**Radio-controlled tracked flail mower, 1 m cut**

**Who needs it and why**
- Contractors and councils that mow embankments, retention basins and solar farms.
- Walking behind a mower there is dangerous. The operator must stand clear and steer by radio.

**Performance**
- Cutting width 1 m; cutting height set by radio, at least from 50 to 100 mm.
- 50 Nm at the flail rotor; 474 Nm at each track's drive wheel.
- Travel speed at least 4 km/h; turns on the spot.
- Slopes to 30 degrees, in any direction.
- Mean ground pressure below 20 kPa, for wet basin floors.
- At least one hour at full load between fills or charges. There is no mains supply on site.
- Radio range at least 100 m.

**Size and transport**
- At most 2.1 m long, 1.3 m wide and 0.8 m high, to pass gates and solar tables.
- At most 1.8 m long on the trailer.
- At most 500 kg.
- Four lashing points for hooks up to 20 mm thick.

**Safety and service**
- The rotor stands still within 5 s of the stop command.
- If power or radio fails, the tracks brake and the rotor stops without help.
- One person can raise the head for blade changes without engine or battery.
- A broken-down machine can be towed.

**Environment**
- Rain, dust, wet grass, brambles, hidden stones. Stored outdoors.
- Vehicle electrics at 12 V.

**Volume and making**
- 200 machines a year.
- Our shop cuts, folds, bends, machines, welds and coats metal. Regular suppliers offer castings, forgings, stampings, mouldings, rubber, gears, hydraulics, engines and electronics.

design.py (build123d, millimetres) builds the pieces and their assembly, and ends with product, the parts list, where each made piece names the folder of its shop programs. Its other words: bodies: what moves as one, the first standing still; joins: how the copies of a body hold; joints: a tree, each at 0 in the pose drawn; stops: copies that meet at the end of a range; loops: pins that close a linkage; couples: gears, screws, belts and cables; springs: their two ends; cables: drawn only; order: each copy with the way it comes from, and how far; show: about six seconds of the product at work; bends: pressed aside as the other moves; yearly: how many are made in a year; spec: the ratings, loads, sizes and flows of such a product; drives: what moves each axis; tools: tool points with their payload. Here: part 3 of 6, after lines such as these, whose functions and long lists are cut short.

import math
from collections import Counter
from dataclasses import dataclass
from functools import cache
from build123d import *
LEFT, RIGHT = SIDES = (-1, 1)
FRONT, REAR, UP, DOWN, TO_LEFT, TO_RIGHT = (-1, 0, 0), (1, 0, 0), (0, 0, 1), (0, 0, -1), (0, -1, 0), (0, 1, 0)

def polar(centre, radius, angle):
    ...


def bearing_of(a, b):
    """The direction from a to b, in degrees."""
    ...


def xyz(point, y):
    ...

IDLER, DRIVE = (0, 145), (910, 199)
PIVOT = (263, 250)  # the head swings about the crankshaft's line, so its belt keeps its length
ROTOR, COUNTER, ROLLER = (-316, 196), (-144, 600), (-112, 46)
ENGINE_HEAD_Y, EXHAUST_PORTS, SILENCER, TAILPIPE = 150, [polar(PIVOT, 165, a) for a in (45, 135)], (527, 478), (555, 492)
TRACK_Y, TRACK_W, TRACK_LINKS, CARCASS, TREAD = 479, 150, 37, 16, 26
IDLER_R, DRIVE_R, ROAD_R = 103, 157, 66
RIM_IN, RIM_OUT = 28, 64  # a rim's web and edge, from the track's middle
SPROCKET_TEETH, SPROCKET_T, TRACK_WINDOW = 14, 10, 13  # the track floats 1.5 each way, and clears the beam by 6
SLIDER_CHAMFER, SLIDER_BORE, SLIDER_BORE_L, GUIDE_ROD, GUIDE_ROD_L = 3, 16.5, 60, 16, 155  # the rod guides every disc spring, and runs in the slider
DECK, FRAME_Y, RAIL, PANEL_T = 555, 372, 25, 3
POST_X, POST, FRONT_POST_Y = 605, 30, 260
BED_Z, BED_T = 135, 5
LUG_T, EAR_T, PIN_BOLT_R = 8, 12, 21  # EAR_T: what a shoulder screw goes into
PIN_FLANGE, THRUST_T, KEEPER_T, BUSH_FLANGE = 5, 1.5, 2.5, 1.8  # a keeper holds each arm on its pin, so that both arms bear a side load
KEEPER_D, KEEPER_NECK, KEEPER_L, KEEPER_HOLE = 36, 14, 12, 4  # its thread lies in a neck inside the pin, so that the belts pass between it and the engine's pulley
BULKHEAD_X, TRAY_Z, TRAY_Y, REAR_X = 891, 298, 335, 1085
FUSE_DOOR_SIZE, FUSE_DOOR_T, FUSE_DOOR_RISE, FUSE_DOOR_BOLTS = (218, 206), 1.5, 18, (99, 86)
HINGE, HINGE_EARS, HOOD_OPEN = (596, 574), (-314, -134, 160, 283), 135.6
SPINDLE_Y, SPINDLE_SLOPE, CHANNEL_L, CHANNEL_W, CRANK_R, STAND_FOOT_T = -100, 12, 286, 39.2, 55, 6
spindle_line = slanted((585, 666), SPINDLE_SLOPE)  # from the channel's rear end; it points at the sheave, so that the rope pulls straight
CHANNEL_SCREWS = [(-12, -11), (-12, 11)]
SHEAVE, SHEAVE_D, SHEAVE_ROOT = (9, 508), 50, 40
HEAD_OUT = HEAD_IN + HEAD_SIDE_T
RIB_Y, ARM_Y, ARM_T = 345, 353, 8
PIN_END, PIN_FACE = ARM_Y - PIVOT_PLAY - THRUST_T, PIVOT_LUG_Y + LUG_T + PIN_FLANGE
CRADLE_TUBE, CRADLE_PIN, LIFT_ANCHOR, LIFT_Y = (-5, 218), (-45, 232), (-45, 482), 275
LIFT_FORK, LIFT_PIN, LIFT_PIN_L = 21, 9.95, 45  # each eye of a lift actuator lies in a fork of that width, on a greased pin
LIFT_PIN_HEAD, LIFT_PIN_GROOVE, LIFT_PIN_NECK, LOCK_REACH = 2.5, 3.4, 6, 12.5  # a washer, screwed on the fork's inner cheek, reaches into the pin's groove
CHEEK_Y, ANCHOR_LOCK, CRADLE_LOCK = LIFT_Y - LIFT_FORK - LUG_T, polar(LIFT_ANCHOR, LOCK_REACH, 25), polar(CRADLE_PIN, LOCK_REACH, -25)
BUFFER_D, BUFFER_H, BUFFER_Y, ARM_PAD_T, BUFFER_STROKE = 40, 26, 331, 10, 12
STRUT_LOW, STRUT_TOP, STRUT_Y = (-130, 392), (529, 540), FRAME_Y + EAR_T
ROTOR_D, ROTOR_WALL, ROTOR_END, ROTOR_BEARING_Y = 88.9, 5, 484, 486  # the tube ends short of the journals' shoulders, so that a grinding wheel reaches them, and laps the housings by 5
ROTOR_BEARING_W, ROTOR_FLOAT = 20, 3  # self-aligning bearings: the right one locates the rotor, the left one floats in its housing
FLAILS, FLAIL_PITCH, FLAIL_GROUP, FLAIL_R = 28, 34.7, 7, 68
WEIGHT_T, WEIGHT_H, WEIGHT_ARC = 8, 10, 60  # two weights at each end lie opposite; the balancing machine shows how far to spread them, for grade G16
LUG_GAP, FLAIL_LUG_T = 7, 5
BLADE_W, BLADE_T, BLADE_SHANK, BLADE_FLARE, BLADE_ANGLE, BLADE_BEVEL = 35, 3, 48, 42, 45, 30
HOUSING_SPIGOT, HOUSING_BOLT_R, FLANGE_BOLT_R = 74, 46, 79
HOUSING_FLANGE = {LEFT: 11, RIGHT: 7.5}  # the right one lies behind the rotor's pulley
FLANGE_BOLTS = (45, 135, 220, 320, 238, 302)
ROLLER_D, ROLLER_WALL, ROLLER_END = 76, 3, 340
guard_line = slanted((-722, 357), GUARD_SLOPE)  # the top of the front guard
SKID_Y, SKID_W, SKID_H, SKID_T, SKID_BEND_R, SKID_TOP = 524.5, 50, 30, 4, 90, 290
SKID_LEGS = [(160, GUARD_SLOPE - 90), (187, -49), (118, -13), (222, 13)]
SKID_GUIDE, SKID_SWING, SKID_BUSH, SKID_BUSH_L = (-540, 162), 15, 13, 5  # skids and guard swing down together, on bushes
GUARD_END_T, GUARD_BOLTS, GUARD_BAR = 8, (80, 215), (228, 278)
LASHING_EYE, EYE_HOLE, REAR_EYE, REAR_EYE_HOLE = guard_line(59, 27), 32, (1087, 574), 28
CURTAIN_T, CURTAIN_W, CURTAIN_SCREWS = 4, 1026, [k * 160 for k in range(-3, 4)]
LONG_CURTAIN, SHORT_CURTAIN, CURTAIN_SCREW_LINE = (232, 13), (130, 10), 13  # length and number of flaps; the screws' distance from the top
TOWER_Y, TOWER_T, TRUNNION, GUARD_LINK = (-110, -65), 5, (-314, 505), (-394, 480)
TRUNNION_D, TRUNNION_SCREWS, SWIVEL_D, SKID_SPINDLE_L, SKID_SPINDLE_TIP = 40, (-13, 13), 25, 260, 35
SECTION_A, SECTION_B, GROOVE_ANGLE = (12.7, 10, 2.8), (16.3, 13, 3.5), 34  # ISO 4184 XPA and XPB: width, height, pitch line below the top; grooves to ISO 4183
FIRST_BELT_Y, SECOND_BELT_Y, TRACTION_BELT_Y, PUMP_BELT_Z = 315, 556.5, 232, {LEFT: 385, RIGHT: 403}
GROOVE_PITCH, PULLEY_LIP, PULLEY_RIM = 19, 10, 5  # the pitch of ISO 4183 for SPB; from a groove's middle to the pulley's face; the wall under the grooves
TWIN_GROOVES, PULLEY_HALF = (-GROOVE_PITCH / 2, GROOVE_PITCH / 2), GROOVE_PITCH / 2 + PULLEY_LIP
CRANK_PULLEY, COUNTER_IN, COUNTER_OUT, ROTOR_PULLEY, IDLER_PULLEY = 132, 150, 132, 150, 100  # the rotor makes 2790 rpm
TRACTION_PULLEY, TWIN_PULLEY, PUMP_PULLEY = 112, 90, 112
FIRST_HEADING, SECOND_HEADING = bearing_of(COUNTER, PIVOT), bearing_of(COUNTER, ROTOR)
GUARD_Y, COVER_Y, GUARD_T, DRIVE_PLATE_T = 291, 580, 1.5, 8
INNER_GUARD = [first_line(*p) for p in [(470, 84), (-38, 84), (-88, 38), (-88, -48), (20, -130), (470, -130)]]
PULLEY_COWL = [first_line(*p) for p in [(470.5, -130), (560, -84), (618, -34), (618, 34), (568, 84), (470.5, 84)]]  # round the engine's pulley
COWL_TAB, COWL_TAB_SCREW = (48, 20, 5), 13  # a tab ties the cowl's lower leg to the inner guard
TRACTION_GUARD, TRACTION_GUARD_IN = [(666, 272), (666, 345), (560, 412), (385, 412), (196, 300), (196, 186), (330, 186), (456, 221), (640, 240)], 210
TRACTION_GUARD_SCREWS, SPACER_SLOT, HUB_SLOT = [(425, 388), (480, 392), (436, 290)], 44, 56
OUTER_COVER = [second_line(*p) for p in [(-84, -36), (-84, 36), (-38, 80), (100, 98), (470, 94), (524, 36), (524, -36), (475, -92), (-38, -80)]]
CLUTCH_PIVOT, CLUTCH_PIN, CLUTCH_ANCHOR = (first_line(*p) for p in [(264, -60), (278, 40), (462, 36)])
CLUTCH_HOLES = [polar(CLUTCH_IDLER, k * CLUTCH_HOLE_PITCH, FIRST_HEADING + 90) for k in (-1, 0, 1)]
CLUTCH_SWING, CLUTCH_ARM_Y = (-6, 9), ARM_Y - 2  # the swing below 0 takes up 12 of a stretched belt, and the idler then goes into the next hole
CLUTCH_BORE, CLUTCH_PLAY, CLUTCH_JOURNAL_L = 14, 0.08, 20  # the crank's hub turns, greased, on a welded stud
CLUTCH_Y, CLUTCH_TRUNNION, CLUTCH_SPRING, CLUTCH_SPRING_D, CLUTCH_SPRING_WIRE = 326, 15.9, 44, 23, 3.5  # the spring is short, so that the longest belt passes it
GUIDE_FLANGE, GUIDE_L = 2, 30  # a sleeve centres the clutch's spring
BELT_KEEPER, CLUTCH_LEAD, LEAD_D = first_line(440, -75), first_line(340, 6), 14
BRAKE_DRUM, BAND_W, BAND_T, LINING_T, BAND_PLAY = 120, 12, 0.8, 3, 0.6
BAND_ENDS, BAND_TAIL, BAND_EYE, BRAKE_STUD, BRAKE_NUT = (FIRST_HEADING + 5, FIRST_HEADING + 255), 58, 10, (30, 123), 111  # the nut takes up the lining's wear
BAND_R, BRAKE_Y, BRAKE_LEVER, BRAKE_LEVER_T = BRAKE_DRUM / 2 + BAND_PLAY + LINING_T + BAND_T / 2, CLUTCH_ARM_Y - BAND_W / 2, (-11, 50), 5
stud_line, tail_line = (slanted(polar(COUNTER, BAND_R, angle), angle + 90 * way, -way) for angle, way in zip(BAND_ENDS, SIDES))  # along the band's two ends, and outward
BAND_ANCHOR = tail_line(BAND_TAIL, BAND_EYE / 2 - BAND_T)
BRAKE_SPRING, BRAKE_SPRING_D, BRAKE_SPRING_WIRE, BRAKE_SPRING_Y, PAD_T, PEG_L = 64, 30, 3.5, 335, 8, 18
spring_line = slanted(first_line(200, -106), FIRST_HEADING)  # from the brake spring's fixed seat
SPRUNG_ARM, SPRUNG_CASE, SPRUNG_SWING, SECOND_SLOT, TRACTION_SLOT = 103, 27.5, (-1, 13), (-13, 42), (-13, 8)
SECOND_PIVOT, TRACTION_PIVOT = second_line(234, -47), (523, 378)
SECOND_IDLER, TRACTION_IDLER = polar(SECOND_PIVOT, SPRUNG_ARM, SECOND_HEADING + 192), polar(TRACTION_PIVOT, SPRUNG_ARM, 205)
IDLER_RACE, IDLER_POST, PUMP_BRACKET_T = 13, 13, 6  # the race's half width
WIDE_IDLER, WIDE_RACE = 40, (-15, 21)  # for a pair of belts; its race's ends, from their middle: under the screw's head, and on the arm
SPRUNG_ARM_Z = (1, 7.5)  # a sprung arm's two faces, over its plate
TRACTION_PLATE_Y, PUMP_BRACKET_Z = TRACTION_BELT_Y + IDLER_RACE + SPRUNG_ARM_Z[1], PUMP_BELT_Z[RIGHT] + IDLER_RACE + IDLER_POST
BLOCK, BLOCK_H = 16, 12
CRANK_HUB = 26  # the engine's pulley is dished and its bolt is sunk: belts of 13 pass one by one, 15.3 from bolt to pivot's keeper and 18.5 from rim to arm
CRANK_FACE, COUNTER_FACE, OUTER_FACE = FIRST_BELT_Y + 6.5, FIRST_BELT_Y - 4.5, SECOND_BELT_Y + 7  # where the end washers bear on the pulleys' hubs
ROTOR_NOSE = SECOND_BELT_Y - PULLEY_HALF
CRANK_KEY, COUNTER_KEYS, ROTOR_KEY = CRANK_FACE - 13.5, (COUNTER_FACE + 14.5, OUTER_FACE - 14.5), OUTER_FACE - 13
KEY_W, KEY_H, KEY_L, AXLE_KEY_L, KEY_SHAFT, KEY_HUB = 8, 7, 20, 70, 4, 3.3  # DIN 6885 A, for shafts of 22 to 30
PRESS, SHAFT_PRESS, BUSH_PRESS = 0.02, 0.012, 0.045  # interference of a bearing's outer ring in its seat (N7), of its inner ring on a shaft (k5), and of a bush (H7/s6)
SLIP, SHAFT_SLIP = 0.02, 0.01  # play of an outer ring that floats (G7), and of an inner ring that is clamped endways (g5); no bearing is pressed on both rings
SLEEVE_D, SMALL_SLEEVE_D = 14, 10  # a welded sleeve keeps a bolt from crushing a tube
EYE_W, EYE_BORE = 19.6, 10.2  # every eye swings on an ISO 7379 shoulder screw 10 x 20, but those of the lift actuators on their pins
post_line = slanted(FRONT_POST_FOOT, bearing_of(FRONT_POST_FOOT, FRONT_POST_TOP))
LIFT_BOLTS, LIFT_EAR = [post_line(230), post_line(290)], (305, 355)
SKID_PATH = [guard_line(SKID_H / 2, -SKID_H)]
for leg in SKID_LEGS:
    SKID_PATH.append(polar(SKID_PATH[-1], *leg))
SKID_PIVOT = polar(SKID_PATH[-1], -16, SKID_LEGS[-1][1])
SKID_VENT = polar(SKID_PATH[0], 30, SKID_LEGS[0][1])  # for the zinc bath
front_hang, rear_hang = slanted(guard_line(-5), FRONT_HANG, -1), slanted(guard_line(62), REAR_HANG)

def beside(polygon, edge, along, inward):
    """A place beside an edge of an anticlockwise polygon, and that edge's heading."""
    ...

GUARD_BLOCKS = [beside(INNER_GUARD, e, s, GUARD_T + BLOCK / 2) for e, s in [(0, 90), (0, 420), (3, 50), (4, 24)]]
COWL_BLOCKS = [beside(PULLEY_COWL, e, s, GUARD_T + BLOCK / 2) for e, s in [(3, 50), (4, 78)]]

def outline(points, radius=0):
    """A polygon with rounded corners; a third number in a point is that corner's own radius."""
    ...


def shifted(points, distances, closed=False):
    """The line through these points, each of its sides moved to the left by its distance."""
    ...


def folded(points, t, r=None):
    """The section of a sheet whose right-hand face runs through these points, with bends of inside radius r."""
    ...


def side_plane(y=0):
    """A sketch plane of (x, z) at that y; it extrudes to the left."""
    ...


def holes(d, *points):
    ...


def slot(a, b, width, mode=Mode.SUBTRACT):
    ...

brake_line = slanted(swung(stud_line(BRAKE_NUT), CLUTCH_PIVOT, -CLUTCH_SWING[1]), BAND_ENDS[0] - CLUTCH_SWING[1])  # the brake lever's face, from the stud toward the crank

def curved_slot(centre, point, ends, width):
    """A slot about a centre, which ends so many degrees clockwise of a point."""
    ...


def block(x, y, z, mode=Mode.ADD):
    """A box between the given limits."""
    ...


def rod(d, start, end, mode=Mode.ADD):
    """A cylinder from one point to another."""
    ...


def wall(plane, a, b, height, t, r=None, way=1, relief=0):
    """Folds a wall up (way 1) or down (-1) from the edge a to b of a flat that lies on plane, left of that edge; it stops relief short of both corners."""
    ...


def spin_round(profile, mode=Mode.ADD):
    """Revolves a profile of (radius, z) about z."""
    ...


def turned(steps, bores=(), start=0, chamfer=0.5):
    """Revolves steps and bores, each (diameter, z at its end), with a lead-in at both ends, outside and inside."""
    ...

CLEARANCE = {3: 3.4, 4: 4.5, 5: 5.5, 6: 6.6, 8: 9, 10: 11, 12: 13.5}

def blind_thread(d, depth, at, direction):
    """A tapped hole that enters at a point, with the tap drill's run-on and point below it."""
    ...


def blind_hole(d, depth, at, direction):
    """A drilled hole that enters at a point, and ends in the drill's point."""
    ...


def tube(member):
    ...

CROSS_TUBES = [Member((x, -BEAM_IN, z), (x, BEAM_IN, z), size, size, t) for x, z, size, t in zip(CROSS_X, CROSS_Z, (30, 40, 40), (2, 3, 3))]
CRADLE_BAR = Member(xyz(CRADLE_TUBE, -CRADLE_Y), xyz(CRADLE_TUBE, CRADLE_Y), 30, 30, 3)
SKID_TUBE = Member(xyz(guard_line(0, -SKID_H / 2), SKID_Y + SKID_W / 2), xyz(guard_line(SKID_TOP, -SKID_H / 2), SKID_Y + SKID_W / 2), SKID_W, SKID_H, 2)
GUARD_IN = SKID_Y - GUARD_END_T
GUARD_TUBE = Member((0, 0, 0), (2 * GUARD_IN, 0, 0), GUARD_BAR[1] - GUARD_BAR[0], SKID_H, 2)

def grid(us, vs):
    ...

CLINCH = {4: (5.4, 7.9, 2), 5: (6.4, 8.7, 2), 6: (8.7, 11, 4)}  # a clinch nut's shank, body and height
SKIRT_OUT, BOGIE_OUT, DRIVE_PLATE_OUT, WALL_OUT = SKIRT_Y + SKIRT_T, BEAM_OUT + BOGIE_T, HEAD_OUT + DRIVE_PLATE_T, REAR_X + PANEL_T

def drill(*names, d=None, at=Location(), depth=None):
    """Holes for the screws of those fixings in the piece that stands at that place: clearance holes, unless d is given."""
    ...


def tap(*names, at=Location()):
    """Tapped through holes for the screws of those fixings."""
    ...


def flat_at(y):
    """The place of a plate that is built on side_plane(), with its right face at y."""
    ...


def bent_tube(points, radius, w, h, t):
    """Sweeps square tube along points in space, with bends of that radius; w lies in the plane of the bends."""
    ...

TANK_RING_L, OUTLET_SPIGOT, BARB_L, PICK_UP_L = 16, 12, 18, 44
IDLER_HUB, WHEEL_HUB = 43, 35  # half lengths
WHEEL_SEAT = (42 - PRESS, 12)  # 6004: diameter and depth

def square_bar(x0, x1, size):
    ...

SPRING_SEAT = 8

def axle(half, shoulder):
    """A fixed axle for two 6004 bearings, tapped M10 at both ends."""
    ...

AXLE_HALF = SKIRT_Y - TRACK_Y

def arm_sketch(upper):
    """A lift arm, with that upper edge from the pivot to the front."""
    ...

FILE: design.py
def make_right_arm():
    with BuildPart() as arm:  # also the back of the inner belt guard
        with BuildSketch(side_plane()):
            arm_sketch([(*beside(PULLEY_COWL, 3, 38, 0)[0], 12), *[(*p, 4) for p in [PULLEY_COWL[4], *INNER_GUARD[1:5]]]])
            holes(62.3, COUNTER)
            holes(20.4, CLUTCH_PIVOT)
            holes(LEAD_D, CLUTCH_LEAD)
            holes(CLEARANCE[6], *[p for p, _ in GUARD_BLOCKS + COWL_BLOCKS])
            holes(6, BAND_ANCHOR)
        extrude(amount=ARM_T)
    return arm.part


def make_arm_pad():
    half, reach = BUFFER_D / 2 + 2, ARM_Y - BUFFER_Y
    with BuildPart() as pad:  # lands on a buffer
        with BuildSketch():
            add(outline([(-half, reach), (-half, -half, 12), (half, -half, 12), (half, reach)]))
        extrude(amount=ARM_PAD_T)
    return pad.part


STRUT_BOSS, CLUTCH_BOSS = STRUT_Y - ARM_Y - ARM_T, ARM_Y - CLUTCH_Y - 10


def make_boss(length):
    with BuildPart() as boss:  # M8
        turned([(20, length)], [(8, length)])
    return boss.part


def make_clutch_stud():
    with BuildPart() as stud:  # welded on the arm's outer face
        turned([(CLUTCH_BORE - CLUTCH_PLAY, 0), (20, CLUTCH_BOSS)], start=-CLUTCH_JOURNAL_L)
        blind_thread(8, 21, (0, 0, -CLUTCH_JOURNAL_L), UP)
    return stud.part


def make_belt_keeper():
    with BuildPart() as keeper:  # holds the slack belts straight, so that they lift out of the engine's pulley
        rod(10, (0, 0, 0), (0, 0, ARM_Y - FIRST_BELT_Y + PULLEY_HALF))
    return keeper.part


COUNTER_SEATS = [(52 - PRESS, 15), (52 + SLIP, 15.5)]  # 6205: diameter and depth; the outer bearing floats


def make_counter_tube():
    (fixed, deep), (floating, deeper), end = *COUNTER_SEATS, DRIVE_PLATE_OUT - ARM_Y
    with BuildPart() as part:
        turned([(62, ARM_T), (70, end - DRIVE_PLATE_T), (62, end)], [(fixed, deep), (46, end - deeper), (floating, end)])
    return part.part

def make_drive_plate():
    with BuildPart() as plate:
        with BuildSketch(side_plane()):
            add(outline(OUTER_COVER, 4))
            holes(62.3, COUNTER)
            holes(HOUSING_SPIGOT + 0.2, ROTOR)
            curved_slot(SECOND_PIVOT, SECOND_IDLER, SECOND_SLOT, 10)
            holes(10, SECOND_PIVOT)
        extrude(amount=DRIVE_PLATE_T)
        drill("drive plate", "outer cover", at=flat_at(DRIVE_PLATE_OUT))
        tap("housing", at=flat_at(DRIVE_PLATE_OUT))
    return plate.part


def make_flange_plate():
    ears = [polar(ROTOR, FLANGE_BOLT_R, a) for a in FLANGE_BOLTS]
    x, z = ROTOR
    with BuildPart() as plate:
        with BuildSketch(side_plane()):
            with Locations(ROTOR):
                Circle(73)
            for ear in ears[:2]:
                slot(ROTOR, ear, 26, Mode.ADD)
            add(outline([(x - 73, z - 40), (x - 73, z - 66), (x - 88, z - 93), (x + 82, z - 93), (x + 73, z - 66), (x + 73, z - 40)], 4))
            holes(HOUSING_SPIGOT + 0.2, ROTOR)
        extrude(amount=DRIVE_PLATE_T)
        drill("left flange", "flange foot", at=flat_at(-HEAD_OUT))
        tap("housing", at=flat_at(-HEAD_OUT))
    return plate.part


BEARING_SUNK, CIRCLIP_T, CIRCLIP_GROOVE, CIRCLIP_SLOT = 7, 2, 65, 2.15  # DIN 472 62 x 2
HOUSING_Y = ROTOR_BEARING_Y - BEARING_SUNK


def make_rotor_housing(fixed):
    flange = HOUSING_FLANGE[RIGHT if fixed else LEFT]
    face, end = DRIVE_PLATE_OUT - HOUSING_Y, DRIVE_PLATE_OUT + flange - HOUSING_Y
    seat, floor = (62 - PRESS, BEARING_SUNK + ROTOR_BEARING_W) if fixed else (62 + SLIP, BEARING_SUNK + ROTOR_BEARING_W + ROTOR_FLOAT)  # 2206
    with BuildPart() as housing:
        turned([(HOUSING_SPIGOT, face), (118, end)])
        spin_round([(0, 0), (seat / 2 + 0.5, 0), (seat / 2, 0.5), (seat / 2, floor), (25, floor), (25, floor + 4), (0, floor + 4)], Mode.SUBTRACT)
        if fixed:
            Hole(19)
            rod(CIRCLIP_GROOVE, (0, 0, BEARING_SUNK - CIRCLIP_SLOT), (0, 0, BEARING_SUNK), Mode.SUBTRACT)
        with Locations((0, 0, end)), PolarLocations(HOUSING_BOLT_R, 4, 45):
            CounterSinkHole(CLEARANCE[8] / 2, 9.1, flange, 90)
    return housing.part


def make_rotor_tube():
    with BuildPart() as part:
        Cylinder(ROTOR_D / 2, 2 * ROTOR_END)
        Cylinder(ROTOR_D / 2 - ROTOR_WALL, 2 * ROTOR_END, mode=Mode.SUBTRACT)
    return part.part


STUB_Y, STUB_PLUG = 446, 30


def keyway(radius, z):
    with BuildSketch(Plane.YZ.offset(radius - KEY_SHAFT)) as pocket:
        with Locations((0, z)):
            SlotOverall(KEY_L, KEY_W, rotation=90)
    extrude(pocket.sketch, amount=KEY_H, mode=Mode.SUBTRACT)


def stub_seats(driven):
    """A stub's journal and its pulley's seat, each as (diameter, from, to); they are ground between centres once the rotor is welded."""
    start = ROTOR_BEARING_Y - STUB_Y
    end = start + ROTOR_BEARING_W
    return [(30 - SHAFT_SLIP, start, end - 0.5), (25, end - 0.5, OUTER_FACE - 0.5 - STUB_Y)] if driven else [(30 + SHAFT_PRESS, start, end)]


def make_rotor_stub(driven):
    seats = stub_seats(driven)
    end = seats[-1][2]
    with BuildPart() as stub:
        turned([(ROTOR_D - 2 * ROTOR_WALL - 0.4, STUB_PLUG), (38, seats[0][1]), *[(d, z) for d, _, z in seats]])
        if driven:
            keyway(12.5, ROTOR_KEY - STUB_Y)
            blind_thread(10, 26, (0, 0, end), DOWN)
        else:
            spin_round([(0, end), (4, end), (0, end - 4)], Mode.SUBTRACT)  # centre hole
    return stub.part


def make_balance_weight():
    with BuildPart() as weight:
        with BuildSketch():
            Circle(ROTOR_D / 2 + WEIGHT_H)
            Circle(ROTOR_D / 2, mode=Mode.SUBTRACT)
            add(outline([(0, 0), *[polar((0, 0), ROTOR_D, way * WEIGHT_ARC / 2) for way in SIDES]]), mode=Mode.INTERSECT)
        extrude(amount=WEIGHT_T / 2, both=True)
    return weight.part


def make_flail_lug():
    with BuildPart() as lug:
        with BuildSketch():
            add(outline([(30, -24), (FLAIL_R + 16, -15, 14), (FLAIL_R + 16, 15, 14), (30, 24)]))
            Circle(ROTOR_D / 2, mode=Mode.SUBTRACT)
            holes(10.3, (FLAIL_R, 0))
        extrude(amount=FLAIL_LUG_T / 2, both=True)
    return lug.part


BLADE_BEND_R, BLADE_HOLE, BLADE_LAND = 6, 16.4, 0.5


def make_blade(sharp=True):
    half = BLADE_W / 2
    flare = Plane((BLADE_SHANK, 0, 0), x_dir=xyz(polar((0, 0), 1, BLADE_ANGLE), 0), z_dir=xyz(polar((0, 0), 1, BLADE_ANGLE + 90), 0))
    rise = BLADE_T - BLADE_LAND
    run = rise / math.tan(math.radians(BLADE_BEVEL))
    with BuildPart() as blade:
        with BuildSketch(side_plane(half)):
            add(folded([(-half, 0), (BLADE_SHANK, 0), polar((BLADE_SHANK, 0), BLADE_FLARE, BLADE_ANGLE)], BLADE_T, BLADE_BEND_R))
        extrude(amount=BLADE_W)
        fillet(blade.edges().filter_by(Axis.Z).group_by(Axis.X)[0], 14)
        Hole(BLADE_HOLE / 2)
        for s in SIDES if sharp else ():  # both edges cut, so a worn blade can be turned
            bevel = outline([(s * (half - run), 0), (s * half, 0), (s * half, rise)])
            extrude(flare * Plane.YZ.offset(-10).location * bevel, amount=BLADE_FLARE + 12, dir=flare.x_dir, mode=Mode.SUBTRACT)
    return blade.part


def make_roller_tube():
    with BuildPart() as part:
        Cylinder(ROLLER_D / 2, 2 * (ROLLER_END - 8))
        Cylinder(ROLLER_D / 2 - ROLLER_WALL, 2 * (ROLLER_END - 8), mode=Mode.SUBTRACT)
    return part.part


def make_roller_cap():
    with BuildPart() as cap:
        turned([(ROLLER_D, 8), (ROLLER_D - 2 * ROLLER_WALL - 0.4, 20)], [WHEEL_SEAT, (37, 20)])
    return cap.part


def make_roller_axle():
    with BuildPart() as part:
        axle(RIB_Y, ROLLER_END - 12.5)  # the bearings float on it, whatever the welded roller's length
    return part.part


# ================================================================ Skids and front guard
def make_skid_runner():
    with BuildPart() as runner:
        bent_tube([xyz(p, 0) for p in SKID_PATH], SKID_BEND_R, SKID_H, SKID_W, 2)
        rod(15, xyz(SKID_VENT, -SKID_W / 2), xyz(SKID_VENT, SKID_W / 2), Mode.SUBTRACT)
        rod(20, xyz(SKID_PIVOT, -SKID_W / 2), xyz(SKID_PIVOT, SKID_W / 2), Mode.SUBTRACT)  # the pivot's screw lies inside
    return runner.part


def make_skid_tube():
    with BuildPart() as part:
        tube(SKID_TUBE)
        drill("guard", at=SKID_TUBE.place)
        for u in GUARD_BOLTS:  # the screws' heads pass the outer wall
            rod(15, (u, SKID_W / 2 - 2, 0), (u, SKID_W / 2, 0), Mode.SUBTRACT)
        rod(15, (SKID_TOP - 14, SKID_W / 2 - 2, 0), (SKID_TOP - 14, SKID_W / 2, 0), Mode.SUBTRACT)  # drain for the zinc bath
    return part.part


def make_skid_cap():
    with BuildPart() as cap:
        with BuildSketch(Plane.YZ):
            RectangleRounded(SKID_W - 1, SKID_H - 1, 3)
        extrude(amount=-2)
    return cap.part


def make_skid_plate():
    with BuildPart() as plate:
        with BuildSketch(side_plane()):
            add(outline([guard_line(112, -22), guard_line(150, -22), (-484, 258), (-498, 214), (-485, 190), (-402, 101), (-236, 101), (-172, 99), polar(SKID_PATH[4], 12, SKID_LEGS[3][1] - 90),
                         SKID_PATH[3], SKID_PATH[2], (-614, 185)], 5))
            holes(SKID_BUSH + 0.4, SKID_PIVOT)
            curved_slot(SKID_PIVOT, SKID_GUIDE, (0, SKID_SWING), SKID_BUSH + 0.4)
            holes(9, (-592, 360))
        extrude(amount=SKID_T)
    return plate.part


def make_guard_front_bar():
    with BuildPart() as bar:
        with BuildSketch(side_plane(GUARD_IN)):
            add(folded([rear_hang(46), rear_hang(0), front_hang(0), front_hang(38)], 3))
        extrude(amount=2 * GUARD_IN)
        drill("front curtain", "rear curtain")
    return bar.part


def make_guard_rear_bar():
    with BuildPart() as bar:
        tube(GUARD_TUBE)
    return bar.part


def make_guard_end():
    with BuildPart() as end:
        with BuildSketch(side_plane()):
            add(outline([front_hang(44, 2), front_hang(-3, 2), guard_line(46, 62) + (24,), guard_line(86, 50) + (24,), guard_line(88, 2), guard_line(281, 2), guard_line(281, -32),
                         guard_line(190, -32), guard_line(170, -20), guard_line(104, -20), guard_line(92, -32), rear_hang(52, 2)], 3))
            holes(EYE_HOLE, LASHING_EYE)
            holes(8, *[guard_line(u, -SKID_H / 2) for u in GUARD_BOLTS])
        extrude(amount=GUARD_END_T)
    return end.part


def make_eye_ring(flared=True):
    bore, shank, rim, lip = EYE_HOLE - 5, EYE_HOLE - 0.2, EYE_HOLE + 8, EYE_HOLE + 3
    tail = 1.5 * (lip ** 2 - bore ** 2) / (shank ** 2 - bore ** 2)
    with BuildPart() as ring:  # lines a lashing eye; its tail is flared over the plate
        turned([(rim, 0), *([(shank, GUARD_END_T), (lip, GUARD_END_T + 1.5)] if flared else [(shank, GUARD_END_T + tail)])], [(bore, GUARD_END_T + (1.5 if flared else tail))], -2.5, 0.5)
    return ring.part


def make_guard_rib():
    u0, u1 = GUARD_BAR
    with BuildPart() as rib:
        with BuildSketch(side_plane()):
            add(outline([guard_line(*p) for p in [(34, 0), (64, 0), (84, -24), (u0, -24), (u0, 0), (u1, 0), (u1, -24)]]
                        + [guard_line(*p) + (r,) for *p, r in [(340, -63, 14), (373, -55, 16), (364, -14, 16), (272, 16, 8), (222, 16, 8), (208, 5, 8), (34, 5, 2)]]))
            holes(SWIVEL_D + 0.4, GUARD_LINK)
        extrude(amount=TOWER_T)
    return rib.part


def make_guard_panel():
    with BuildPart() as panel:
        with BuildSketch():
            add(outline([(46, 160), (238, 44), (238, 437), (46, 472)], 3))
        extrude(amount=2)
    return panel.part


def make_curtain(length, flaps):
    """Hangs along +y from the x axis; the slits stand off centre, so that a second curtain, turned over, covers them."""
    pitch = CURTAIN_W / flaps
    with BuildPart() as curtain:
        with BuildSketch():
            with Locations((0, length / 2)):
                Rectangle(CURTAIN_W, length)
            for k in range(flaps - 1):
                x = (k + 1.25) * pitch - CURTAIN_W / 2
                slot((x, CURTAIN_SCREW_LINE + 22), (x, length + 5), 2.5)
            holes(CLEARANCE[6], *[(y, CURTAIN_SCREW_LINE) for y in CURTAIN_SCREWS])
        extrude(amount=CURTAIN_T)
    return curtain.part


def make_curtain_rail():
    with BuildPart() as rail:
        with BuildSketch(Plane.YZ):
            add(folded([(-16, 13), (-16, 0), (16, 0), (16, 13)], 2))
        extrude(amount=CURTAIN_W / 2, both=True)
        with Locations(*[(y, 0, 0) for y in CURTAIN_SCREWS]):
            Hole(CLEARANCE[6] / 2)
    return rail.part


def make_curtain_strip():
    with BuildPart() as strip:
        with BuildSketch():
            RectangleRounded(CURTAIN_W - 20, 24, 3)
            holes(CLEARANCE[6], *[(y, 0) for y in CURTAIN_SCREWS])
        extrude(amount=3)
    return strip.part


def hanging(line, along, out):
    """The place of a curtain or its rail on a flange: y runs down the flange, z out of it."""
    origin, down, outward = (Vector(xyz(p, 0)) for p in (line(along, out), line(along + 1, out), line(along, out + 1)))
    return Location(Plane(origin, x_dir=(down - origin).cross(outward - origin), z_dir=outward - origin))


# ================================================================ Lift
def make_cradle_lever():
    (x, z), (u, v) = PIVOT, CRADLE_TUBE
    with BuildPart() as lever:
        with BuildSketch(side_plane()):
            add(outline([(u - 22, v - 22, 8), (x + 30, z - 31, 28), (x + 30, z + 31, 28), (u - 22, v + 22, 8)]))
            holes(23, PIVOT)
        extrude(amount=ARM_T)
    return lever.part


def make_cradle_bar():
    with BuildPart() as bar:
        tube(CRADLE_BAR)
        drill("buffer", d=SLEEVE_D + 0.2, at=CRADLE_BAR.place)
    return bar.part


def make_cradle_lug(inner=False):
    (x, z), face = CRADLE_PIN, CRADLE_TUBE[0] - 15
    with BuildPart() as lug:
        with BuildSketch(side_plane()):
            add(outline([(x - 13, z - 12, 10), (face, CRADLE_TUBE[1] - 12), (face, CRADLE_TUBE[1] + 12), (x + 10, z + 13, 6), (x - 13, z + 13, 10)]))
            holes(EYE_BORE, CRADLE_PIN)
            if inner:
                holes(6, CRADLE_LOCK)
        extrude(amount=LUG_T if inner else EAR_T)
    return lug.part


def make_pivot_pin():
    with BuildPart() as pin:
        turned([(56, PIN_FLANGE), (19.95, PIN_FACE - PIN_END)], [(10.5, PIN_FACE - PIN_END)])
        blind_hole(KEEPER_NECK + 0.2, KEEPER_L + 0.5, (0, 0, PIN_FACE - PIN_END), DOWN)
        with PolarLocations(PIN_BOLT_R, 2):
            Hole(CLEARANCE[6] / 2)
    return pin.part


def make_pivot_keeper():
    """Its bolt is tightened to 35 Nm, 20 kN; the flange's root bears 47 kN and the neck 56, so the 28 kN of an M10's usual torque do no harm either"""
    with BuildPart() as keeper:  # M10, with two holes for a pin spanner
        turned([(KEEPER_D, 0), (KEEPER_NECK, KEEPER_L)], [(10, KEEPER_L)], -KEEPER_T, 0.3)
        with PolarLocations(KEEPER_D / 2 - KEEPER_HOLE, 2):
            Hole(KEEPER_HOLE / 2)
    return keeper.part


def make_lift_bracket(s):
    x, z = LIFT_ANCHOR
    with BuildPart() as bracket:
        with BuildSketch(side_plane()):
            add(outline([(x - 13, z - 11, 6), (20, z - 11, 4), (28, 380, 6), (72, 380, 6), (92, 524, 6), (0, 524, 10), (x - 13, z + 10, 10)]))
            holes(EYE_BORE, LIFT_ANCHOR)
            holes(8 if s == RIGHT else CLEARANCE[8], *LIFT_BOLTS)  # the right one is tapped M8
        extrude(amount=EAR_T)
    return bracket.part


def make_lift_ear():
    x, z = LIFT_ANCHOR
    with BuildPart() as ear:  # the upper fork's inner cheek, on the front post; the bracket is lined up with it by the pin, and then bolted tight
        with BuildSketch(side_plane()):
            add(outline([(x - 13, z - 11, 6), *[post_line(along, POST / 2) for along in LIFT_EAR], (x - 13, z + 10, 10)]))
            holes(EYE_BORE, LIFT_ANCHOR)
            holes(6, ANCHOR_LOCK)
        extrude(amount=LUG_T)
    return ear.part


def make_lift_pin():
    head = LIFT_PIN_HEAD + LIFT_PIN_GROOVE
    with BuildPart() as pin:
        turned([(LIFT_PIN, -LIFT_PIN_GROOVE), (LIFT_PIN_NECK, 0), (LIFT_PIN, LIFT_PIN_L - head)], start=-head)
    return pin.part


def make_sheave():
    half = EYE_W / 2
    with BuildPart() as sheave:
        turned([(SHEAVE_D, half)], [(EYE_BORE, half)], -half)
        spin_round([(SHEAVE_D / 2, -3), (SHEAVE_ROOT / 2, -2), (SHEAVE_ROOT / 2, 2), (SHEAVE_D / 2, 3)], Mode.SUBTRACT)
    return sheave.part


def make_channel():
    half, low, top = CHANNEL_W / 2, -18, 23
    with BuildPart() as channel:
        with BuildSketch(Plane.YZ):
            add(folded([(half, low), (half, top), (-half, top), (-half, low)], 3))
        extrude(amount=-CHANNEL_L)
        for x, z in CHANNEL_SCREWS:
            rod(CLEARANCE[6], (x, -half, z), (x, half, z), Mode.SUBTRACT)
    return channel.part


SPINDLE_BLOCK, TIP_BLOCK, THRUST_BLOCK, SPINDLE_NUT, ROPE_DROP = 33, 12, 24, 20, 11.5
SPINDLE_TRAVEL = CHANNEL_L - TIP_BLOCK - THRUST_BLOCK - SPINDLE_NUT


def make_spindle_block(length):
    bore, size = (12, SPINDLE_BLOCK - 1) if length == SPINDLE_NUT else (12.5, SPINDLE_BLOCK)
    with BuildPart() as part:
        square_bar(0, length, size)
        rod(bore, (0, 0, 0), (length, 0, 0), Mode.SUBTRACT)
        if length == THRUST_BLOCK:
            for x, z in CHANNEL_SCREWS:
                rod(6, (length + x, -size / 2, z), (length + x, size / 2, z), Mode.SUBTRACT)
        if length != THRUST_BLOCK:  # the rope passes the tip block, and its nipple lies behind the nut
            rod(5.5, (0, 0, -ROPE_DROP), (length, 0, -ROPE_DROP), Mode.SUBTRACT)
    return part.part


COLLAR_L, CRANK_T = 19, 10


def make_spindle():
    with BuildPart() as spindle:  # M12, from the tip to the thrust block
        rod(12, (0, 0, -0.3), (0, 0, CHANNEL_L + COLLAR_L + CRANK_T))
        blind_thread(5, 10, (0, 0, -0.3), UP)
    return spindle.part


def make_crank_arm():
    with BuildPart() as arm:
        with BuildSketch():
            slot((0, 0), (0, -CRANK_R), 26, Mode.ADD)
            holes(12.2, (0, 0))
            holes(8, (0, -CRANK_R))
        extrude(amount=CRANK_T)
    return arm.part


def make_stand_foot():
    with BuildPart() as foot:
        with BuildSketch(Plane.XY.offset(DECK)):
            with Locations((POST_X, SPINDLE_Y)):
                RectangleRounded(54, CHANNEL_W + 10, 2)
        extrude(amount=STAND_FOOT_T)
        drill("spindle stand")
    return foot.part


def make_stand_cheek():
    foot = DECK + STAND_FOOT_T
    with BuildPart() as cheek:
        with BuildSketch(side_plane()):
            add(outline([(POST_X - 25, foot), (POST_X + 25, foot), (608, 596, 10), (*spindle_line(3, 22), 6), (*spindle_line(-36, 22), 6), (*spindle_line(-36, -27), 10)]))
            holes(11, HINGE)
            holes(16, (580, 625))
            holes(CLEARANCE[6], *[spindle_line(*p) for p in CHANNEL_SCREWS])
        extrude(amount=3)
    return cheek.part


# ================================================================ Belt drive
COUNTER_ENDS = (COUNTER_FACE + 0.5, OUTER_FACE - 0.5)


def make_countershaft():
    y0, y1 = COUNTER_ENDS
    with BuildPart() as shaft:
        turned([(25 - SHAFT_SLIP, ARM_Y + 15), (30, DRIVE_PLATE_OUT - 15), (25 + SHAFT_PRESS, DRIVE_PLATE_OUT + 1), (25, y1)], start=y0)
        for y, end, way in zip(COUNTER_KEYS, COUNTER_ENDS, (UP, DOWN)):
            keyway(12.5, y)
            blind_thread(10, 26, (0, 0, end), way)
    return shaft.part


def belt_guard(corners, walls, y, depth):
    """A face whose left side lies at y, with walls on its first edges; they stand that deep, to the right if it is positive."""
    plane = side_plane(y + GUARD_T)
    face = shifted(corners, [2 * GUARD_T] * walls + [0] * (len(corners) - walls), closed=True)
    extrude(plane * outline(face), amount=GUARD_T)
    for a, b in zip(face[:walls], face[1:]):
        wall(plane, a, b, abs(depth), GUARD_T, way=-1 if depth > 0 else 1, relief=0.75)


def make_inner_guard():
    with BuildPart() as guard:
        belt_guard(INNER_GUARD, 5, GUARD_Y, ARM_Y - GUARD_Y)
        rod(18, xyz(COUNTER, GUARD_Y), xyz(COUNTER, GUARD_Y + GUARD_T), Mode.SUBTRACT)
        drill("cowl tab")
    return guard.part


def make_pulley_cowl():
    with BuildPart() as cowl:
        belt_guard(PULLEY_COWL, 5, GUARD_Y, ARM_Y - GUARD_Y)
        with BuildSketch(side_plane(GUARD_Y)):
            slot(PIVOT, polar(PIVOT, -100, FIRST_HEADING), HUB_SLOT, Mode.ADD)
        extrude(amount=-GUARD_T, mode=Mode.SUBTRACT)
    return cowl.part


def make_cowl_tab():
    length, width, t = COWL_TAB
    with BuildPart() as tab:
        with BuildSketch():
            RectangleRounded(length, width, 3)
            holes(6, (-COWL_TAB_SCREW, 0))
        extrude(amount=t)
    return tab.part


def make_traction_guard():
    y = TRACTION_PLATE_Y + LUG_T
    with BuildPart() as guard:
        belt_guard(TRACTION_GUARD, 5, y, TRACTION_GUARD_IN - y - GUARD_T)
        with BuildSketch(side_plane(y)):
            slot(PIVOT, polar(PIVOT, 100, -90), SPACER_SLOT, Mode.ADD)
        extrude(amount=-GUARD_T, mode=Mode.SUBTRACT)
        drill("traction guard")
    return guard.part


def make_outer_cover():
    plane = side_plane(COVER_Y)
    face = shifted(OUTER_COVER, [2 * GUARD_T] * len(OUTER_COVER), closed=True)
    with BuildPart() as cover:
        with BuildSketch(plane):
            add(outline(face))
        extrude(amount=GUARD_T)
        for a, b in zip(face, face[1:] + face[:1]):
            wall(plane, a, b, COVER_Y - DRIVE_PLATE_OUT, GUARD_T, relief=0.75)
    return cover.part


def make_nut_block():
    with BuildPart() as part:
        Box(BLOCK, BLOCK, BLOCK_H, align=(Align.CENTER, Align.CENTER, Align.MIN))
        Hole(3)
    return part.part


def make_clutch_arm():
    tail, half, (outer, _, inner) = BRAKE_SPRING + PAD_T, BRAKE_SPRING_D / 2, CLUTCH_HOLES
    with BuildPart() as arm:
        with BuildSketch(side_plane()):
            for ends in ((CLUTCH_PIVOT, outer), (CLUTCH_PIVOT, inner), (outer, inner)):
                slot(*ends, 26, Mode.ADD)
            slot(CLUTCH_PIVOT, CLUTCH_PIN, 34, Mode.ADD)
            add(outline([outer, brake_line(BRAKE_LEVER[1], 14) + (2,), brake_line(BRAKE_LEVER[1], -7) + (2,), brake_line(BRAKE_LEVER[1] + 14, -7) + (6,), polar(outer, 44, FIRST_HEADING - 12)]))
            add(outline([spring_line(tail, -half), (*spring_line(tail + 14, -half), 6), spring_line(tail + 14, 46), spring_line(tail - 14, 46), spring_line(tail, half + 4)]))
            with Locations(CLUTCH_PIVOT):
                Circle(22)
            holes(20.4, CLUTCH_PIVOT)
            holes(8, *CLUTCH_HOLES)
            holes(16, CLUTCH_PIN)
        extrude(amount=EAR_T)
    return arm.part


def make_spring_pad():
    half = BRAKE_SPRING_D / 2 + 1
    with BuildPart() as pad:
        with BuildSketch():
            add(outline(grid((-half,), (-half, ARM_Y - BRAKE_SPRING_Y)) + grid((half,), (ARM_Y - BRAKE_SPRING_Y, -half)), 2))
            holes(16.2, (0, 0))
        extrude(amount=-PAD_T)
    return pad.part


def make_spring_peg():
    with BuildPart() as peg:
        turned([(16, 0), (BRAKE_SPRING_D - 2 * BRAKE_SPRING_WIRE - 1, PEG_L - PAD_T)], start=-PAD_T + 1, chamfer=1)
    return peg.part

def make_brake_lever():
    with BuildPart() as lever:
        with BuildSketch():
            add(outline([(BRAKE_LEVER[0], -BAND_W / 2, 4), (BRAKE_LEVER[1], -BAND_W / 2), (BRAKE_LEVER[1], BAND_W / 2), (BRAKE_LEVER[0], BAND_W / 2, 4)]))
            slot((-2.5, 0), (4, 0), CLEARANCE[6])
        extrude(amount=BRAKE_LEVER_T)
    return lever.part


def round_drum(inner, outer):
    """The part of a ring that the brake band covers."""
    arcs = [[polar(COUNTER, r, a) for a in (BAND_ENDS[0], sum(BAND_ENDS) / 2, BAND_ENDS[1])] for r in (outer, inner)]
    return Face(Wire([Edge.make_three_point_arc(*arcs[0]), Edge.make_line(arcs[0][2], arcs[1][2]), Edge.make_three_point_arc(*arcs[1][::-1]), Edge.make_line(arcs[1][0], arcs[0][0])]))


def make_brake_band():
    half = BAND_T / 2
    with BuildPart() as band:
        with BuildSketch(side_plane(CLUTCH_ARM_Y)):
            add(round_drum(BAND_R - half, BAND_R + half))
            for line, length in ((stud_line, BRAKE_STUD[0] + 15), (tail_line, BAND_TAIL)):
                add(outline([line(0, -half), line(length, -half), line(length, half), line(0, half)]))
        extrude(amount=BAND_W)
        rod(6, *[xyz(stud_line(along), BRAKE_Y) for along in BRAKE_STUD])
        rod(BAND_EYE, xyz(BAND_ANCHOR, CLUTCH_ARM_Y - BAND_W), xyz(BAND_ANCHOR, ARM_Y))
        drill("brake band")
    return band.part


def make_brake_lining():
    with BuildPart() as lining:
        with BuildSketch(side_plane(CLUTCH_ARM_Y)):
            add(round_drum(BRAKE_DRUM / 2 + BAND_PLAY, BAND_R - BAND_T / 2))
        extrude(amount=BAND_W)
    return lining.part


def make_clutch_trunnion():
    back = CLUTCH_ARM_Y - CLUTCH_Y
    with BuildPart() as trunnion:
        turned([(CLUTCH_TRUNNION, back), (22, back + 1.5)], start=-10, chamfer=0.3)
        rod(CLEARANCE[8], (-CLUTCH_TRUNNION, 0, 0), (CLUTCH_TRUNNION, 0, 0), Mode.SUBTRACT)
    return trunnion.part


# ================================================================ Spacers and springs
SPACERS = {  # outside, bore, length
    "Post sleeve": (SLEEVE_D, 9, POST),
    "Deck sleeve": (SLEEVE_D, 9, RAIL),
    "Small deck sleeve": (SMALL_SLEEVE_D, 6.5, RAIL),
    "Apron sleeve": (SMALL_SLEEVE_D, 6.5, CROSS_TUBES[0].w),
    "Cradle sleeve": (SLEEVE_D, 9, CRADLE_BAR.h),
    "Crank spacer": (36, 28.2, CRANK_FACE - CRANK_HUB - TRACTION_BELT_Y - 9),
    "Long idler post": (20, 8.5, PUMP_BRACKET_Z - PUMP_BELT_Z[LEFT] - IDLER_RACE),
    "Idler post": (20, 8.5, IDLER_POST),
    "Road wheel spacer": (26, 20.2, AXLE_HALF - WHEEL_HUB),
    "Idler inner spacer": (26, 20.2, 2 * (IDLER_HUB - 14)),
    "Rim spacer": (20, 11, RIM_IN - SPROCKET_T / 2),
    "Drive axle spacer": (32, 25.2, SKIRT_OUT - TRACK_Y - WHEEL_HUB),
    "Rope post": (20, 8.5, 23),
    "Flail bush": (16, 10.2, LUG_GAP),
    "Roller spacer": (26, 20.2, RIB_Y - ROLLER_END - 0.5),
    "Rotor spacer": (36, 25.2, ROTOR_NOSE - ROTOR_BEARING_Y - ROTOR_BEARING_W),
    "Spring seat": (30, GUIDE_ROD + 0.2, SPRING_SEAT),
    "Door sleeve": (13, 6.5, FUSE_DOOR_RISE),
    "Skid bush": (SKID_BUSH, 8.2, SKID_BUSH_L),
    "Clutch hub": (20, CLUTCH_BORE, EYE_W),
    "Clutch idler spacer": (20, 8.5, CLUTCH_ARM_Y - EAR_T - FIRST_BELT_Y - WIDE_RACE[1]),
    "Spindle collar": (22, 12.1, COLLAR_L),
    "Rear eye ring": (REAR_EYE_HOLE + 10, REAR_EYE_HOLE, 5),
}


def make_spacer(name):
    outer, bore, length = SPACERS[name]
    with BuildPart() as spacer:
        turned([(outer, length)], [(bore, length)], chamfer=0.3)
    return spacer.part


def make_clutch_spring_guide():
    with BuildPart() as guide:  # the spring sits on its flange
        turned([(CLUTCH_SPRING_D + 1, GUIDE_FLANGE), (CLUTCH_SPRING_D - 2 * CLUTCH_SPRING_WIRE - 1, GUIDE_L)], [(CLEARANCE[8], GUIDE_L)], chamfer=0.3)
    return guide.part


def make_clutch_spring():
    """29 N/mm: 410 N as fitted and 550 N drawn up, which keeps 300 to 360 N in the two belts' slack spans together, in each hole of the idler"""
    return make_ring(CLUTCH_SPRING_D, CLUTCH_SPRING_D - 2 * CLUTCH_SPRING_WIRE, CLUTCH_SPRING)


def make_brake_spring():
    """340 N as fitted, 270 N with the brake on"""
    return make_ring(BRAKE_SPRING_D, BRAKE_SPRING_D - 2 * BRAKE_SPRING_WIRE, BRAKE_SPRING)


# ================================================================ Bought parts
HEX = {3: (5.5, 2), 6: (10, 4), 8: (13, 5.3), 10: (16, 6.4), 16: (24, 10)}  # across flats, head height
LOCKNUT = {6: (5.2, 7), 8: (6.8, 9.2), 10: (8.4, 11.4), 16: (14.8, 19.6)}  # hexagon's height, whole height
WASHER_BORE = {5: 5.3, 6: 6.4, 8: 8.4, 10: 10.5}
WASHERS = {"M5x15": 1, "M6x18": 1.6, "M8x16": 1.6, "M8x24": 2, "M10x30": 2.5, "M10x40": 5}  # the last is cut from plate: it bridges a hub's bore under its bolt's full preload


def hexagon(flats, z0, z1, mode=Mode.ADD):
    extrude(Plane.XY.offset(z0) * outline([polar((0, 0), flats / math.sqrt(3), a) for a in range(0, 360, 60)]), amount=z1 - z0, mode=mode)


@cache
def make_screw(spec):
    kind, size = spec.split()
    d, length = map(float, size.lstrip("M").split("x"))
    r = d / 2
    with BuildPart() as screw:
        if kind == "RIVET":
            for z, way in ((0, 1), (-length, -1)):
                spin_round([(0, z), (0.875 * d, z), (0.8 * d, z + way * 0.45 * d, 0.4 * d), (0, z + way * 0.6 * d)])
            rod(d, (0, 0, 0), (0, 0, -length))
        elif kind == "ISO7379":  # its shoulder stands on z = 0
            turned([(8, -2.8), (6.25, 0), (d, length - 2), (9.4, length), (16, length + 7)], start=-13, chamfer=0.7)
            hexagon(5, length + 2.8, length + 7, Mode.SUBTRACT)
        else:
            shank = [(0, -length), (r - 0.6, -length), (r, 0.6 - length)]
            if kind == "ISO4017":
                spin_round([*shank, (r, 0), (0, 0)])
                hexagon(HEX[d][0], 0, HEX[d][1])
            elif kind == "ISO4762":
                head = {8: 13, 16: 24}[d] / 2
                spin_round([*shank, (r, 0), (head, 0), (head, 0.9 * d), (head - 0.1 * d, d), (0, d)])
                hexagon({8: 6, 16: 14}[d], 0.45 * d, d, Mode.SUBTRACT)
            elif kind == "ISO4026":
                spin_round([*shank, (r, 0), (0, 0)])
                hexagon(d / 2, -0.4 * d, 0, Mode.SUBTRACT)
            elif kind == "ISO10642":
                spin_round([*shank, (r, r - 1.12 * d), (1.12 * d, 0), (0, 0)])
                hexagon(5, -3.5, 0, Mode.SUBTRACT)
            else:
                head = {3: 5.7, 4: 7.6, 5: 9.5, 6: 10.5, 8: 14}[d] / 2
                spin_round([*shank, (r, 0), (head, 0), (head, 0.08 * d), (0.7 * head, 0.55 * d, 0.2 * d), (0, 0.55 * d)])
                hexagon(0.6 * d, 0.2 * d, 0.55 * d, Mode.SUBTRACT)
    return screw.part


@cache
def make_locknut(d):
    with BuildPart() as nut:
        hexagon(HEX[d][0], 0, LOCKNUT[d][0])
        rod(0.9 * HEX[d][0], (0, 0, 0), (0, 0, LOCKNUT[d][1]))
        Hole(d / 2)
    return nut.part


@cache
def make_clinch_nut(d):
    shank, body, height = CLINCH[d]
    with BuildPart() as nut:
        spin_round([(d / 2, -0.9), (shank / 2, -0.9), (shank / 2, 0), (body / 2, 0), (body / 2, height), (d / 2, height)])
    return nut.part


def make_washer(size):
    d, outer = map(int, size[1:].split("x"))
    return make_ring(outer, WASHER_BORE[d], WASHERS[size])


def make_ring(outer, bore, height):
    """A washer, a bearing's ring, a spring or a standoff, standing on z = 0."""
    with BuildPart() as ring:
        spin_round([(bore / 2, 0), (outer / 2, 0), (outer / 2, height), (bore / 2, height)])
    return ring.part


BEARINGS = {6004: (20, 27, 42, 12), 6005: (25, 32, 47, 12), 6204: (20, 28.6, 47, 14), 6205: (25, 33.6, 52, 15), 2206: (30, 40, 62, ROTOR_BEARING_W)}  # bore, inner ring, outside, width


def make_bearing(number, inner):
    bore, ring, outside, width = BEARINGS[number]
    return make_ring(ring, bore, width) if inner else make_ring(outside, ring + 0.1, width)


def make_circlip():
    outer, width, lug, gap = CIRCLIP_GROOVE / 2, 5.5, 7.3, 8.1
    ears = [(s * (gap / 2 + 2.5), lug - 2.5 - outer + 0.8) for s in SIDES]
    with BuildPart() as ring:
        with BuildSketch():
            Circle(outer + 1)
            holes(2 * (outer - 0.8 * width), (0, -0.2 * width))
            with Locations(*ears):
                Circle(3)
            Circle(outer, mode=Mode.INTERSECT)
            Rectangle(gap, 2 * outer, align=(Align.CENTER, Align.MAX), mode=Mode.SUBTRACT)
            holes(2.5, *ears)
        extrude(amount=CIRCLIP_T)
    return ring.part


def make_pivot_bush():
    with BuildPart() as bush:
        turned([(30, 0), (23 + BUSH_PRESS, ARM_T)], [(20.05, ARM_T)], start=-BUSH_FLANGE, chamfer=0.3)
    return bush.part


def key_on(radius, z, length=KEY_L):
    with BuildSketch(Plane.YZ.offset(radius - KEY_SHAFT)) as shape:
        with Locations((0, z)):
            SlotOverall(length, KEY_W, rotation=90)
    extrude(shape.sketch, amount=KEY_H)


def make_key():
    with BuildPart() as key:
        key_on(KEY_SHAFT, 0)
    return key.part


GROOVE_CLEAR = 4  # under a belt


def belt_section(section, pitch_r, deeper=0):
    """A V-belt's section about its pitch line, as (radius, z)."""
    width, height, above = section
    low = width / 2 - (height + deeper) * math.tan(math.radians(GROOVE_ANGLE / 2))
    return [(pitch_r + above, -width / 2), (pitch_r + above, width / 2), (pitch_r + above - height - deeper, low), (pitch_r + above - height - deeper, -low)]


def pulley_body(d, section, grooves=(0,), lip=9):
    turned([(d + 2 * section[2], grooves[-1] + lip)], start=grooves[0] - lip)
    for z in grooves:
        spin_round([(r, v + z) for r, v in belt_section(section, d / 2, GROOVE_CLEAR)], Mode.SUBTRACT)


PULLEYS = {  # pitch diameter, belt section, the hub's ends, bore, grooves
    "Engine traction pulley": (TRACTION_PULLEY, SECTION_A, (-17, 9), 28, (0,)),
    "Engine rotor pulley": (CRANK_PULLEY, SECTION_B, (CRANK_FACE - CRANK_HUB - FIRST_BELT_Y, CRANK_FACE - FIRST_BELT_Y), 28, TWIN_GROOVES),
    "Gearbox pulley": (TRACTION_PULLEY, SECTION_A, (-17, 9), 25, (0,)),
    "Twin pulley": (TWIN_PULLEY, SECTION_A, (-9, 27), 25, (0, 18)),
    "Inner counter pulley": (COUNTER_IN, SECTION_B, (COUNTER_FACE - FIRST_BELT_Y, ARM_Y - FIRST_BELT_Y), 25, TWIN_GROOVES),
    "Outer counter pulley": (COUNTER_OUT, SECTION_B, (DRIVE_PLATE_OUT - SECOND_BELT_Y, OUTER_FACE - SECOND_BELT_Y), 25, TWIN_GROOVES),
    "Rotor pulley": (ROTOR_PULLEY, SECTION_B, (ROTOR_NOSE - SECOND_BELT_Y, OUTER_FACE - SECOND_BELT_Y), 25, TWIN_GROOVES),
}
BORE_FIT, LIGHTENING = 0.02, 22


def make_pulley(name):
    d, section, (z0, z1), bore, grooves = PULLEYS[name]
    with BuildPart() as pulley:
        pulley_body(d, section, grooves, 9 if section == SECTION_A else PULLEY_LIP)
        rod(bore + 6, (0, 0, z0), (0, 0, z1))  # this nose touches a bearing's inner ring only
        braked = name == "Inner counter pulley"
        rod(bore + 22, (0, 0, z0 + 2), (0, 0, z1 - 2))
        if braked:
            rod(BRAKE_DRUM, (0, 0, PULLEY_HALF), (0, 0, z1 - 1.5))
        if section == SECTION_B:  # dished, for the end washer and its bolt
            floor, way = (z0, -1) if braked else (z1, 1)
            inside = belt_section(section, d / 2, GROOVE_CLEAR)[-1][0] - PULLEY_RIM
            spin_round([(0, floor), (inside, floor), (inside, way * (PULLEY_HALF - 0.5)), (inside + 0.5, way * PULLEY_HALF), (0, way * PULLEY_HALF)], Mode.SUBTRACT)
        spin_round([(0, z0), (bore / 2 + 0.5, z0), ((bore + BORE_FIT) / 2, z0 + 0.49), ((bore + BORE_FIT) / 2, z1 - 0.49), (bore / 2 + 0.5, z1), (0, z1)], Mode.SUBTRACT)
        block((0, bore / 2 + KEY_HUB), (-KEY_W / 2, KEY_W / 2), (z0, z1), Mode.SUBTRACT)
        if section == SECTION_B:
            with PolarLocations(36 if braked else inside - LIGHTENING / 2 - 1, 6):
                Hole(LIGHTENING / 2)
    return pulley.part


def make_idler_pulley():
    with BuildPart() as pulley:
        turned([(IDLER_PULLEY + 6, -9.5), (IDLER_PULLEY, 9.5), (IDLER_PULLEY + 6, 11)], [(18.1, 11)], -11)
    return pulley.part


def make_wide_idler():
    half, flange, hub = WIDE_IDLER / 2, 1.2, -WIDE_RACE[0] - 2
    with BuildPart() as pulley:  # its screw's head lies in a recess
        turned([(IDLER_PULLEY + 6, flange - half), (IDLER_PULLEY, half - flange), (IDLER_PULLEY + 6, half)], [(32, -hub), (18.1, half)], -half)
    return pulley.part


def make_idler_race(ends=(-IDLER_RACE, IDLER_RACE)):
    with BuildPart() as race:
        turned([(18, ends[1])], [(8.2, ends[1])], ends[0], 0.3)
    return race.part


def make_tensioner_case():
    with BuildPart() as case:  # holds the arm's spring and damper
        turned([(50, SPRUNG_ARM_Z[0] - 0.2), (30, SPRUNG_ARM_Z[1] + 0.2), (50, SPRUNG_CASE)], [(10.5, SPRUNG_CASE)])
    return case.part


def make_tensioner_arm():
    with BuildPart() as arm:
        with BuildSketch(Plane.XY.offset(SPRUNG_ARM_Z[0])):
            Circle(25)
            slot((0, 0), (SPRUNG_ARM, 0), 24, Mode.ADD)
            holes(30.1, (0, 0))
            holes(8, (SPRUNG_ARM, 0))
        extrude(amount=SPRUNG_ARM_Z[1] - SPRUNG_ARM_Z[0])
    return arm.part


def wrap(wheels):
    """For wheels (centre, radius) in anticlockwise order: the angles at which a belt meets and leaves each."""
    leaves = [bearing_of(a, b) - math.degrees(math.acos((p - q) / math.dist(a, b))) for (a, p), (b, q) in zip(wheels, wheels[1:] + wheels[:1])]
    return [(meet, meet + (leave - meet) % math.copysign(360, r)) for meet, leave, (_, r) in zip(leaves[-1:] + leaves, leaves, wheels)]


def loop(wheels):
    """The closed line round those wheels."""
    arcs = [[polar(c, r, a) for a in (a0, (a0 + a1) / 2, a1)] for (c, r), (a0, a1) in zip(wheels, wrap(wheels))]
    return Wire([edge for arc, following in zip(arcs, arcs[1:] + arcs[:1]) for edge in (Edge.make_three_point_arc(*arc), Edge.make_line(arc[2], following[0]))])


def make_belt(section, wheels):
    (centre, r), angle = wheels[0], wrap(wheels)[0][0]
    start = Plane((*centre, 0), x_dir=(*polar((0, 0), 1, angle), 0), z_dir=(*polar((0, 0), 1, angle - 90), 0))
    with BuildPart() as belt:
        sweep(start * outline(belt_section(section, r)), path=loop(wheels))
    return belt.part


def make_track():
    wheels = [(DRIVE, DRIVE_R), (IDLER, IDLER_R)]
    inner, half = loop(wheels), TRACK_W / 2
    pitch, first = inner.length / TRACK_LINKS, math.radians(-wrap(wheels)[0][0] % 360) * DRIVE_R

    def lug(links, y0, y1, root, tip, z0, z1, tip_y1=None):
        """A tapered block at so many pitches along the track: its lengths at root and tip, and their heights over the inner face."""
        u = (first + links * pitch) % inner.length / inner.length
        place = Plane(inner.position_at(u), x_dir=inner.tangent_at(u), z_dir=UP)
        ends = [Wire.make_polygon([(x * length / 2, -z, y) for x, y in ((-1, y0), (1, y0), (1, far), (-1, far))]) for length, z, far in ((root, z0, y1), (tip, z1, tip_y1 or y1))]
        return place * Solid.make_loft(ends, ruled=True)

    top, window = CARCASS + TREAD, TRACK_WINDOW / 2
    with BuildPart() as track:
        extrude(Face(loop([(c, r + CARCASS) for c, r in wheels]), [inner]), amount=half, both=True)
        add([lug(k, -window, window, 46, 46, -5, CARCASS + 2) for k in range(TRACK_LINKS)], mode=Mode.SUBTRACT)  # windows for the sprocket
        add([lug(k + 0.5, s * window, s * 35, 26, 12, 2, -21, s * 26) for k in range(TRACK_LINKS) for s in SIDES])  # guide teeth, which fit between the rims
        add([lug(k + 0.5, -19, 19, 24, 14, CARCASS - 2, top) for k in range(TRACK_LINKS)])
        add([lug(k / 2, *sorted((s * (half - 2), s * (half - (30 if k % 2 else 44)))), 24, 13, CARCASS - 2, top) for k in range(2 * TRACK_LINKS) for s in SIDES])
    return track.part


def on_cylinder(angle):
    """A plane square to one cylinder of the V, on the crankshaft's line."""
    return Plane(xyz(PIVOT, 85), x_dir=TO_RIGHT, z_dir=xyz(polar((0, 0), 1, angle), 0))


def slab(plane, w, h, z0, z1, r):
    extrude(plane.offset(z0) * outline([(-w / 2, -h / 2), (w / 2, -h / 2), (w / 2, h / 2), (-w / 2, h / 2)], r), amount=z1 - z0)


ENGINE_Y, CARBURETTOR, AIR_CAP, AIR_CLEANER_L = (-20, 190), (263, 70), (153, -22, 626), 185


FUEL_INLET, PUMP_INLET, PUMP_OUTLET = ((305, 30, 450), TO_LEFT), ((BULKHEAD_X - 25, 30, 378), UP), ((BULKHEAD_X - 46, 30, 360), FRONT)


def barb(at, way):
    """A beaded spigot for 6 mm fuel hose."""
    at, way = Vector(at), Vector(way)
    rod(8, at, at + way * BARB_L)
    rod(9, at + way * (BARB_L - 4), at + way * BARB_L)


def make_engine_block():
    x, z = PIVOT
    with BuildPart() as engine:
        with BuildSketch(side_plane(ENGINE_Y[1])):
            add(outline([(x - 112, BED_Z), (x + 112, BED_Z), (x + 112, BED_Z + 34), (x + 98, BED_Z + 46), (x + 98, z + 30, 30), (x + 40, z + 95, 30), (x - 40, z + 95, 30), (x - 98, z + 30, 30), (x - 98, BED_Z + 46), (x - 112, BED_Z + 34)]))
        extrude(amount=ENGINE_Y[1] - ENGINE_Y[0])
        rod(130, xyz(PIVOT, ENGINE_Y[1]), xyz(PIVOT, 204))
        for angle in (45, 135):
            slab(on_cylinder(angle), 100, 86, 60, 140, 20)
            for r in range(92, 136, 10):  # cooling fins
                slab(on_cylinder(angle), 126, 112, r, r + 3, 16)
            slab(on_cylinder(angle), 2 * (ENGINE_HEAD_Y - 85), 112, 136, 196, 10)
        rod(56, (*CARBURETTOR, z + 90), (*CARBURETTOR, 490))
        block((x - 60, x + 60), (30, 110), (420, 470))
        barb(*FUEL_INLET)
        rod(64, (x - 125, -15, 215), (x - 125, 125, 215))  # starter motor
        rod(35.1, xyz(PIVOT, 60), xyz(PIVOT, 204), Mode.SUBTRACT)
        drill("engine", d=10, depth=29)
        drill("silencer", d=8, depth=24)
    return engine.part
